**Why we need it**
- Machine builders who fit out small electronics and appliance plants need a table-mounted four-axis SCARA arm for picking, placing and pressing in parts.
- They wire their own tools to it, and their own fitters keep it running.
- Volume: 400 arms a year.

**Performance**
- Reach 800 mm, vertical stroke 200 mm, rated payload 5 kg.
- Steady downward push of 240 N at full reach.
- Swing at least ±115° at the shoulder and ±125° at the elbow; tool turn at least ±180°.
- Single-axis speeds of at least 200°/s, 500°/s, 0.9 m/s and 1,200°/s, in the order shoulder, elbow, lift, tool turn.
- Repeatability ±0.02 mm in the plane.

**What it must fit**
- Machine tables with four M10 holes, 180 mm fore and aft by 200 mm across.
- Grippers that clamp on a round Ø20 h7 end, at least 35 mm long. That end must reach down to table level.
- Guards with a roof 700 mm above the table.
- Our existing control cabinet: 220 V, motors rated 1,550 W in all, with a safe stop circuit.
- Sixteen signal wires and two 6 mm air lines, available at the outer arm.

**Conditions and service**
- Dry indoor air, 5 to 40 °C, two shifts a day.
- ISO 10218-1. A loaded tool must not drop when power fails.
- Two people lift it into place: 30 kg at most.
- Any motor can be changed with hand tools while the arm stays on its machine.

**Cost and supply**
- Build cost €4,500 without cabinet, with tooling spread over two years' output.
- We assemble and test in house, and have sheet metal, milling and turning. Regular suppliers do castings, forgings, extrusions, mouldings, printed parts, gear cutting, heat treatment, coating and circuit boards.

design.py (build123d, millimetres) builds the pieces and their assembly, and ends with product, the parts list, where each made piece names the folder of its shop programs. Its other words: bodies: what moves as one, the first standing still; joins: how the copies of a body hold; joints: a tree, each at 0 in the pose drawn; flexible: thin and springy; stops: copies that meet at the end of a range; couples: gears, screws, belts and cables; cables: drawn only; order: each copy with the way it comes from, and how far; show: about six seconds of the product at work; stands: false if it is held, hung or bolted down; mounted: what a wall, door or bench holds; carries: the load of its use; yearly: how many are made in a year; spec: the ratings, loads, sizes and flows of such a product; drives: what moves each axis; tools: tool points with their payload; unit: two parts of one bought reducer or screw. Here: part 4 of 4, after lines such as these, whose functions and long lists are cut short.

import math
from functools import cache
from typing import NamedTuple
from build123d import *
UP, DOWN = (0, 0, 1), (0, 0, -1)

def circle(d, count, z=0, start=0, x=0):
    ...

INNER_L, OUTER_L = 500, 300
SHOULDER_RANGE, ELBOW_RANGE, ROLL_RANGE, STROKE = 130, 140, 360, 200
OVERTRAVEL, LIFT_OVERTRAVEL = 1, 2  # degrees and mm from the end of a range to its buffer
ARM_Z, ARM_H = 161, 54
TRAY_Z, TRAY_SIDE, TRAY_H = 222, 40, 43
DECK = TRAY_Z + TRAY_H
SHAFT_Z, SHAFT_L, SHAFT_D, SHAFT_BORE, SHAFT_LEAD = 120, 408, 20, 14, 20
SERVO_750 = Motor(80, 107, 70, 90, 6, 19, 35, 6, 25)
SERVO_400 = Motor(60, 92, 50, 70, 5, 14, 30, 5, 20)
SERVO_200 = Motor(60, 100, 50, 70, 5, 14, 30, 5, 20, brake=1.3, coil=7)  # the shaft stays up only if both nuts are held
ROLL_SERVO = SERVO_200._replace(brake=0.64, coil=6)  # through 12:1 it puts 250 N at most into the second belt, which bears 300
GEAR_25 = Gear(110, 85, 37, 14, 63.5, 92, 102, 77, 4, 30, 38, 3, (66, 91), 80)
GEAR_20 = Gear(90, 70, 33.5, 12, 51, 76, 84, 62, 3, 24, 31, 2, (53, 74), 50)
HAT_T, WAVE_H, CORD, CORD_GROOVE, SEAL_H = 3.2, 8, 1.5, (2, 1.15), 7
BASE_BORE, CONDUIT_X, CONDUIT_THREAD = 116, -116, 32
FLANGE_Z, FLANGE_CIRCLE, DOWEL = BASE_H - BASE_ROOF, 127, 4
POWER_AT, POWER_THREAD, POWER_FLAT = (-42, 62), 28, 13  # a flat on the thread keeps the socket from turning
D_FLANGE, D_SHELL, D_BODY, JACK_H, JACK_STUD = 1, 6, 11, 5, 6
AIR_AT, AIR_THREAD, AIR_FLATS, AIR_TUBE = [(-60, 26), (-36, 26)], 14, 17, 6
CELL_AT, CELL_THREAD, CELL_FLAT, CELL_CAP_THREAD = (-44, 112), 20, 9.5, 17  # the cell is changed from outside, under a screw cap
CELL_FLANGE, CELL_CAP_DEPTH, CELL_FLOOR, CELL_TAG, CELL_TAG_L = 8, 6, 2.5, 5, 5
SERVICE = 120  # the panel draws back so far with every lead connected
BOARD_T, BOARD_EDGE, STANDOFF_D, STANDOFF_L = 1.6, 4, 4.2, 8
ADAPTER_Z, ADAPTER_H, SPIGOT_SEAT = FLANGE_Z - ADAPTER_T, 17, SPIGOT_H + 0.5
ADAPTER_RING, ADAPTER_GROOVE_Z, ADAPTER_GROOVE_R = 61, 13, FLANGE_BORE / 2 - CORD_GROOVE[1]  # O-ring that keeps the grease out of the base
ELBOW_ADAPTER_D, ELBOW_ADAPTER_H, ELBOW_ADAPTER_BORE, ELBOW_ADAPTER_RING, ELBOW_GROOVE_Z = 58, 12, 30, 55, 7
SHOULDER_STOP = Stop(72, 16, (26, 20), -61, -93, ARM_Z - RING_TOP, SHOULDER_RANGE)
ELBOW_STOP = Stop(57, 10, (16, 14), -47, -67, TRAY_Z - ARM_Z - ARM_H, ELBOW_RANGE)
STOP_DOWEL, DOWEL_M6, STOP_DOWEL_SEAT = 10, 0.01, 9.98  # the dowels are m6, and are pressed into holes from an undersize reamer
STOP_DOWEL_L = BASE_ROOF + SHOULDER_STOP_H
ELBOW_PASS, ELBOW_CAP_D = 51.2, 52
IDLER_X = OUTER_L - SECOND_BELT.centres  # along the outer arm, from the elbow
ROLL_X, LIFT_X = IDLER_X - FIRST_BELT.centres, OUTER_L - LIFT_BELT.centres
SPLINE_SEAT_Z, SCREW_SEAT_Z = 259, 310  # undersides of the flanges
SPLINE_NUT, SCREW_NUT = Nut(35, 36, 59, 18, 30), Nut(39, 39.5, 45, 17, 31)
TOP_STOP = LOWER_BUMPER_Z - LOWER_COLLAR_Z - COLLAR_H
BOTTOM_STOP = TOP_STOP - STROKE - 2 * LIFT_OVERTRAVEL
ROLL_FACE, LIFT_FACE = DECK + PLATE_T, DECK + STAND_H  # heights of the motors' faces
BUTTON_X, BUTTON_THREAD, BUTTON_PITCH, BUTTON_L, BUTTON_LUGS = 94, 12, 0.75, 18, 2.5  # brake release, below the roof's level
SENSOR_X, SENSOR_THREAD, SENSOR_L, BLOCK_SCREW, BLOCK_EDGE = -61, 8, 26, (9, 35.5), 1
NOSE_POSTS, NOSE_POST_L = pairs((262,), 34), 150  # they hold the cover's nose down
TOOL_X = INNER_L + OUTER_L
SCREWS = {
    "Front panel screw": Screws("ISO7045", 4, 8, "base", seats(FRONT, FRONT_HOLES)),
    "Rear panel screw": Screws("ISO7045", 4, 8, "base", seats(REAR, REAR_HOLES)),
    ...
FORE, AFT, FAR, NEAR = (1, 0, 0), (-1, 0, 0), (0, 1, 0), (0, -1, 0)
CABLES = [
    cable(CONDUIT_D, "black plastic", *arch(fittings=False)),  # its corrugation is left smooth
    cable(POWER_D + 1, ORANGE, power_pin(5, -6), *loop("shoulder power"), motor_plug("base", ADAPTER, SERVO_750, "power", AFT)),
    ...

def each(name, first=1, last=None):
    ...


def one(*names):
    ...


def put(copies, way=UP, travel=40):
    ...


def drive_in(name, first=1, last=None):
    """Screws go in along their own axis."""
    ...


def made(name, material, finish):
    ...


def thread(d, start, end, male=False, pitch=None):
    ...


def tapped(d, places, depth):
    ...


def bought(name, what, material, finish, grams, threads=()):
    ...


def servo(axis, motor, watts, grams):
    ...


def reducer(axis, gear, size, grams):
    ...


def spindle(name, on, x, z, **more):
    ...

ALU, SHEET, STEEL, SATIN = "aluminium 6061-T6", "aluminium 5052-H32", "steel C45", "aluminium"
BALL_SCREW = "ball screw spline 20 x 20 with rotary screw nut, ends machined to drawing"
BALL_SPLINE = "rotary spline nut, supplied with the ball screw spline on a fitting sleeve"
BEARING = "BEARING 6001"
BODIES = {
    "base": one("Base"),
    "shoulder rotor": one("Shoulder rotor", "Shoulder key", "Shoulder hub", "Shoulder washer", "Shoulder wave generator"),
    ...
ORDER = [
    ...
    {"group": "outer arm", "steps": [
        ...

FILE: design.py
        put("@lift drive", UP, 110), {"put": ["Lift belt-1"], "in_place": "wound"}, put(each("Washer M5", 5, 8)), drive_in("Lift plate screw"),
        put("Nut cap-1", UP, 225), drive_in("Nut cap screw"), put("Upper bumper-1", UP, 200),
        put("Collar-1", DOWN, 65), put("Collar-2"), put("Circlip-1", DOWN, 55), put("Circlip-2", UP, 10), drive_in("Collar screw"),
        put(each("Cover post", 1, 2)),
        {"group": "sensor", "steps": [put("Sensor block-1"), put("Zero sensor-1", DOWN)]}, put("@sensor", AFT), drive_in("Sensor block screw"),
        {"group": "board leg", "steps": [put("Bracket leg-1"), put(each("Board standoff", 5, 8), FAR, 15), put("Earth stud-4", FAR, 15),
                                         put("Lock washer-4", NEAR, 15), put("Earth nut-4", NEAR, 15)]},
        put("@board leg"), put(each("Lock washer", 6, 7)), drive_in("Leg screw", 1, 2), put("IO board-1", NEAR, 20), drive_in("IO board screw"),
        put("Bracket leg-2"), put(each("Lock washer", 8, 9)), drive_in("Leg screw", 3, 4),
        {"group": "top panel", "steps": [
            put("Top panel-1"), put("Conduit fitting-2"), put("Conduit locknut-1", DOWN, 20), put(each("Air fitting", 3, 4)),
            put(each("Air fitting nut", 3, 4), DOWN, 20),
            put("Top user socket-1"), put(each("Jack screw", 5, 6), UP, 10), put("Brake release button-1"), put("Button nut-1", DOWN, 20)]},
        put("@top panel"), drive_in("Top panel screw")]},
    put("@outer arm", UP, 40), drive_in("Elbow spline screw"), put("Elbow wave generator-1", DOWN, 60), drive_in("Elbow wave screw"),
    put("Elbow cap-1", DOWN, 45), put("Elbow lid-1", DOWN), drive_in("Elbow lid screw"),
    {"group": "rear panel", "steps": [
        put("Rear panel-1"), put(each("Board standoff", 1, 4) + each("Earth stud", 1, 3), AFT, 15),
        put(each("Lock washer", 1, 3), FORE, 15), put(each("Earth nut", 1, 3), FORE, 15),
        put(["Power socket-1"] + each("Air fitting", 1, 2), AFT), put(["Power socket nut-1"] + each("Air fitting nut", 1, 2), FORE, 20),
        put("Cell holder-1", AFT, 60), put("Cell holder nut-1", FORE, 60),
        put(one("Encoder socket", "Rear user socket"), AFT), put(each("Jack screw", 1, 4), AFT, 10), put(each("Jack nut", 1, 4), FORE, 15),
        put("Battery board-1", FORE), drive_in("Battery board screw")]},
    put("@rear panel", AFT, SERVICE), drive_in("Rear panel screw"), put("Backup cell-1", AFT, 60), put("Cell cap-1", AFT, 15),
    put("Front panel-1", FORE), drive_in("Front panel screw"),
    put("Cover-1", UP, 280), drive_in("Cover screw"),
]

product = {
    "name": "Four-axis SCARA robot, 800 mm reach",
    "yearly": 400,
    "pieces": {
        **made("Base", "aluminium 6063-T6", SATIN), **made("Front panel", SHEET, SATIN), **made("Rear panel", SHEET, SATIN),
        **made("Support flange", ALU, SATIN), **made("Motor adapter", ALU, SATIN), **made("Elbow adapter", ALU, SATIN),
        **made("Shoulder hub", STEEL, "blackened steel"), **made("Elbow hub", STEEL, "blackened steel"),
        **made("Shoulder washer", STEEL, "blackened steel"), **made("End washer", STEEL, "blackened steel"),
        **made("Shoulder stop", "mild steel S235", "blackened steel"), **made("Elbow stop", "mild steel S235", "blackened steel"),
        **made("Shoulder buffer", "PA6", "black plastic"), **made("Elbow buffer", "PA6", "black plastic"),
        **made("Collar bumper", "TPU", "black rubber"), **made("Upper bumper", "TPU", "black rubber"), **made("Nut cap", ALU, SATIN),
        **made("Inner arm", ALU, SATIN), **made("Arm lid", SHEET, SATIN), **made("Elbow lid", SHEET, SATIN),
        **made("Tray", ALU, SATIN), **made("Sensor block", ALU, SATIN), **made("Nut housing", ALU, SATIN),
        **made("Spline pulley", ALU, SATIN), **made("Screw pulley", ALU, SATIN), **made("Idler pulley", ALU, SATIN),
        **made("Roll pulley", "aluminium 7075-T6", SATIN), **made("Lift pulley", "aluminium 7075-T6", SATIN),
        **made("Roll guide", ALU, SATIN), **made("Lift guide", ALU, SATIN), **made("Idler guide", "aluminium 7075-T6", SATIN),
        **made("Idler shaft", "alloy steel 42CrMo4", "blackened steel"), **made("Idler holder", ALU, SATIN),
        **made("Inner spacer", STEEL, "blackened steel"), **made("Outer spacer", STEEL, "blackened steel"),
        **made("Roll plate", "mild steel S235", "zinc steel"), **made("Lift plate", "aluminium 6063-T6", SATIN),
        **made("Collar", "stainless steel 303", "stainless steel"),
        **made("Bracket leg", "steel DC01", "zinc steel"), **made("Top panel", "steel DC01", "zinc steel"),
        **made("Cover", "ABS V0", "#f6f6f6 plastic"), **made("Battery board", "FR4", "green"), **made("IO board", "FR4", "green"),
        **servo("Shoulder", SERVO_750, 750, (1650, 100, 550)), **servo("Elbow", SERVO_400, 400, (850, 70, 280)),
        **servo("Lift", SERVO_200, 200, (980, 70, 200)), **servo("Roll", ROLL_SERVO, 200, (980, 70, 200)),
        **reducer("Shoulder", GEAR_25, 25, (250, 340, 440, 120, 140)), **reducer("Elbow", GEAR_20, 20, (155, 215, 270, 75, 90)),
        **bought("Shoulder seal", "shaft seal 30 x 42 x 7, NBR", "rubber NBR", "black rubber", 8),
        **bought("Elbow seal", "shaft seal 24 x 35 x 7, NBR", "rubber NBR", "black rubber", 6),
        **bought("Elbow cap", f"end cover seal EC {ELBOW_CAP_D} x {SEAL_H}, NBR on steel", "rubber NBR", "black rubber", 16),
        **bought("Shoulder key", "parallel key DIN 6885 A 6 x 6 x 25", "steel", "steel", 7),
        **bought("Motor key", "parallel key DIN 6885 A 5 x 5 x 20", "steel", "steel", 4),
        **bought("Idler key", "parallel key DIN 6885 A 4 x 4 x 8", "steel", "steel", 1),
        **bought("Shaft", BALL_SCREW, "steel", "dark steel", 450),
        **bought("Screw nut", BALL_SCREW, "steel", "steel", 250, tapped(4, circle(SCREW_NUT.circle, 4, SCREW_NUT.top, 45), -9)),
        **bought("Screw nut ring", BALL_SCREW, "steel", "steel", 140),
        **bought("Spline nut", BALL_SPLINE, "steel", "dark steel", 200, tapped(4, circle(SPLINE_NUT.circle, 4, SPLINE_NUT.top, 45), -9)),
        **bought("Spline nut ring", BALL_SPLINE, "steel", "steel", 130),
        **bought("Lift belt", "toothed belt 435-3GT-10", "rubber CR", "black rubber", 11),
        **bought("First roll belt", "toothed belt 435-3GT-10", "rubber CR", "black rubber", 11),
        **bought("Second roll belt", "toothed belt 297-3GT-15", "rubber CR", "black rubber", 11),
        "Adapter O-ring": {"bought": f"ORING {ADAPTER_RING}x{CORD}"},
        "Elbow adapter O-ring": {"bought": f"ORING {ELBOW_ADAPTER_RING}x{CORD}"},
        "Idler bearing outer": {"bought": BEARING}, "Idler bearing inner": {"bought": BEARING},
        **bought("Stop dowel", f"hardened dowel pin ISO 8734 {STOP_DOWEL} m6 x {STOP_DOWEL_L}", "steel", "steel", 17),
        "Circlip": {"bought": "circlip DIN 471 20 x 1.2", "material": "spring steel", "finish": "blackened steel", "grams": 1.3, "flexible": True},
        **bought("Lock washer", "serrated lock washer DIN 6798 A 4.3", "spring steel", "zinc steel", 0.15),
        **bought("Cover post", f"hexagon spacer M4 x {NOSE_POST_L}, male and female", "steel", "zinc steel", 50,
                 [thread(4, (0, 0, 0), (0, 0, -8), True), *tapped(4, [(0, 0, NOSE_POST_L)], -12)]),
        **bought("Brake release button", "momentary push button switch, 12 mm, 36 V 2 A", "stainless steel", "stainless steel", 8,
                 [thread(BUTTON_THREAD, (0, 0, 0), (0, 0, -10), True, BUTTON_PITCH)]),
        **bought("Button nut", "panel nut M12 x 0.75", "brass", "nickel", 1, [thread(BUTTON_THREAD, (0, 0, 0), (0, 0, 2.5), pitch=BUTTON_PITCH)]),
        **bought("Conduit fitting", "swivel fitting M32 x 1.5 with cable grip, for corrugated conduit 28.5", "PA6", "black plastic", 25,
                 [thread(CONDUIT_THREAD, (0, 0, 0), (0, 0, -12), True)]),
        **bought("Conduit locknut", "locknut M32 x 1.5", "PA6", "black plastic", 4, tapped(CONDUIT_THREAD, [(0, 0, 0)], 5)),
        **bought("Air fitting", "push-in bulkhead union for 6 mm tube, M14 x 1", "brass", "nickel", 18,
                 [thread(AIR_THREAD, (0, 0, 0), (0, 0, -14), True)]),
        **bought("Air fitting nut", "bulkhead nut M14 x 1", "brass", "nickel", 2, tapped(AIR_THREAD, [(0, 0, 0)], 4)),
        **bought("Power socket", "keyed circular socket, 500 V, 4 pins of 23 A and 13 of 13 A, M28 x 1 with a flat", "zinc", "nickel", 60,
                 [thread(POWER_THREAD, (0, 0, 0), (0, 0, -16), True)]),
        **bought("Power socket nut", "panel nut M28 x 1", "brass", "nickel", 9, tapped(POWER_THREAD, [(0, 0, 0)], 4)),
        **bought("Encoder socket", "D-sub socket, 25 pins", "steel", "nickel", 14),
        **bought("Rear user socket", "D-sub plug, 26 pins", "steel", "nickel", 10),
        **bought("Top user socket", "D-sub socket, 26 pins", "steel", "nickel", 10),
        **bought("Jack screw", "D-sub jack screw M3, hexagon 5 x 5", "brass", "nickel", 1,
                 [thread(3, (0, 0, 0), (0, 0, -JACK_STUD), True), *tapped(3, [(0, 0, JACK_H)], 1 - JACK_H)]),
        **bought("Backup cell", "primary lithium cell ER14505 3.6 V", "steel", "purple plastic", 19),
        **bought("Cell holder", "panel-mount battery holder for one AA cell, M20 x 1 with a flat, solder tags", "PA6", "black plastic", 10,
                 [thread(CELL_THREAD, (0, 0, 0), (0, 0, -10), True), *tapped(CELL_CAP_THREAD, [(0, 0, CELL_FLANGE)], -CELL_CAP_DEPTH - 2)]),
        **bought("Cell holder nut", "panel nut M20 x 1", "PA6", "black plastic", 1, tapped(CELL_THREAD, [(0, 0, 0)], 3)),
        **bought("Cell cap", "screw cap M17 x 1, supplied with the cell's holder", "PA6", "black plastic", 3,
                 [thread(CELL_CAP_THREAD, (0, 0, 0), (0, 0, -CELL_CAP_DEPTH), True)]),
        **bought("Zero sensor", "inductive proximity sensor M8 x 1, 24 V, 2 mm range on steel", "stainless steel", "stainless steel", 8,
                 [thread(SENSOR_THREAD, (0, 0, 0), (0, 0, SENSOR_L - 2), True)]),
        "Dowel": {"bought": f"ISO2338 {DOWEL}x10"}, "Board standoff": {"bought": f"STANDOFF M3x{STANDOFF_L}"},
        "Jack nut": {"bought": "ISO4032 M3"}, "Earth stud": {"bought": "STUD M4x12"}, "Earth nut": {"bought": "ISO4032 M4"},
        "Washer M4": {"bought": "ISO7089 M4"}, "Washer M5": {"bought": "ISO7089 M5"},
        **{name: {"bought": f"{s.standard} M{s.d}x{s.length}", **({"finish": "blackened steel"} if s.standard == "ISO4762" else {})}
           for name, s in SCREWS.items()},
    },
    "bodies": {body: copies + [c for name, s in SCREWS.items() if s.body == body for c in each(name)] for body, copies in BODIES.items()},
    "joins": [
        ["Dowel-1", "Base-1", "press"], ["Dowel-2", "Tray-1", "press"], ["Shoulder seal-1", "Motor adapter-1", "press"],
        ["Elbow seal-1", "Elbow adapter-1", "press"], ["Elbow cap-1", "Inner arm-1", "press"],
        *[[c, "Base-1", "press"] for c in each("Stop dowel", 1, 2)],
        ["Arm lid-1", "Inner arm-1", "glue"],  # epoxy on rim and ribs: 1.5 MPa under the lift's full thrust
        # the blows load the buffers and bumpers, not their glue
        *[[c, f"{axis} stop-1", "glue"] for axis in ("Shoulder", "Elbow") for c in each(f"{axis} buffer", 1, 2)],
        ["Collar bumper-1", "Spline nut-1", "glue"], ["Upper bumper-1", "Nut cap-1", "glue"],
        ["Zero sensor-1", "Sensor block-1", "glue"],  # threadlocker, once its face is set flush
        *[[c, "Shaft-1", "clamp"] for c in each("Collar", 1, 2) + each("Circlip", 1, 2)],
        *[[c, f"{shaft}-1", "press"] for guide, shaft in (("Roll guide", "Roll pulley"), ("Lift guide", "Lift pulley"),
            ("Idler guide", "Idler shaft")) for c in each(guide, 1, 2)],
        # self-clinching
        *[[c, "Rear panel-1", "press"] for c in each("Board standoff", 1, 4) + each("Earth stud", 1, 3)],
        *[[c, "Bracket leg-1", "press"] for c in each("Board standoff", 5, 8) + ["Earth stud-4"]],
    ],
    "joints": [
        {**spindle("shoulder", "base", 0, ARM_Z, range=[-SHOULDER_RANGE, SHOULDER_RANGE]), "moves": "inner arm"},
        {**spindle("elbow", "inner arm", INNER_L, TRAY_Z, range=[-ELBOW_RANGE, ELBOW_RANGE]), "moves": "outer arm"},
        {**spindle("roll", "outer arm", TOOL_X, SPLINE_SEAT_Z, range=[-ROLL_RANGE, ROLL_RANGE]), "moves": "spline nut"},
        {"name": "lift", "type": "slide", "on": "spline nut", "moves": "shaft", "at": [TOOL_X, 0, SPLINE_SEAT_Z], "axis": list(UP),
         "range": [BOTTOM_STOP, TOP_STOP]},  # 204 from bumper to bumper; the controller's 200 stroke ends 2 short of each
        spindle("shoulder rotor", "base", 0, ADAPTER_Z), spindle("elbow rotor", "outer arm", INNER_L, DECK),
        spindle("screw nut", "spline nut", TOOL_X, SCREW_SEAT_Z),  # measured from the spline nut: on the arm it turns by roll - 18 x lift
        spindle("idler", "outer arm", INNER_L + IDLER_X, DECK), spindle("roll rotor", "outer arm", INNER_L + ROLL_X, ROLL_FACE),
        spindle("lift rotor", "outer arm", INNER_L + LIFT_X, LIFT_FACE),
    ],
    "stops": [
        {"joint": "lift", "at": TOP_STOP, "between": ["Collar-1", "Collar bumper-1"]},
        {"joint": "lift", "at": BOTTOM_STOP, "between": ["Collar-2", "Upper bumper-1"]},
        *[{"joint": axis.lower(), "at": side * (stop.swing + OVERTRAVEL), "between": [f"{axis} stop pin-1", f"{axis} buffer-{k}"]}
          for axis, stop in (("Shoulder", SHOULDER_STOP), ("Elbow", ELBOW_STOP)) for k, side in ((1, -1), (2, 1))],
    ],
    "couples": [
        {"follows": "shoulder rotor", "drive": "shoulder", "ratio": -GEAR_25.ratio, "between": one("Shoulder wave generator", "Shoulder flexspline"),
         "unit": True},
        {"follows": "elbow rotor", "drive": "elbow", "ratio": -GEAR_20.ratio - 1, "between": one("Elbow wave generator", "Elbow circular spline"),
         "unit": True},
        {"follows": "screw nut", "drive": "lift", "ratio": -360 / SHAFT_LEAD, "between": one("Screw nut", "Shaft"), "unit": True},
        {"follows": "lift rotor", "drive": "screw nut", "between": one("Lift pulley", "Screw pulley"), "belt": "Lift belt-1"},
        {"follows": "idler", "drive": "roll", "between": one("Idler shaft", "Spline pulley"), "belt": "Second roll belt-1"},
        {"follows": "roll rotor", "drive": "idler", "between": one("Roll pulley", "Idler pulley"), "belt": "First roll belt-1"},
    ],
    "drives": [  # shoulder and elbow are limited by their gears, the roll's peak by the 300 N of its second belt
        # Each top speed is for that axis alone; a move of both is planned within the gears' peaks. The lift's peak is for accelerating:
        # at full reach the gears' bearings (258 and 187 N m) allow it 240 N of steady thrust and 210 N of pull
        {"joint": "shoulder", "by": one("Shoulder motor", "Shoulder rotor"), "rated": 82, "peak": 178, "speed": 250, "brake": False},
        {"joint": "elbow", "by": one("Elbow motor", "Elbow rotor"), "rated": 33, "peak": 73, "speed": 600, "brake": False},
        {"joint": "lift", "by": one("Lift motor", "Lift rotor"), "rated": 260, "peak": 780, "speed": 1100, "brake": True, "with": "roll"},
        {"joint": "roll", "by": one("Roll motor", "Roll rotor"), "rated": 7, "peak": 9, "speed": 1500, "brake": True},
    ],
    "tools": [{"on": "Shaft-1", "at": [TOOL_X, 0, SHAFT_Z], "payload_kg": 5}],
    "cables": CABLES,
    "order": ORDER,
    "show": [
        {"move": {"shoulder": -45, "elbow": -60, "lift": 30}, "seconds": 1.1}, {"move": {"lift": -105}, "seconds": 0.6},
        {"move": {"lift": 30}, "seconds": 0.6},
        {"move": {"shoulder": 40, "elbow": 95, "roll": 180}, "seconds": 1.6}, {"move": {"lift": -105}, "seconds": 0.6},
        {"move": {"lift": 30}, "seconds": 0.6},
        {"move": {"shoulder": 0, "elbow": 0, "roll": 0, "lift": 0}, "seconds": 1.1},
    ],
    "stands": False,
    "mounted": ["Base-1"],
    "spec": {"grams": 26500, "volts": 220, "watts": 1550, "loads": [{"on": "Shaft-1", "newtons": 240, "way": list(UP), "at": [TOOL_X, 0, SHAFT_Z]}]},
    "carries": [{"on": ["Shaft-1"], "newtons": 100}],
}
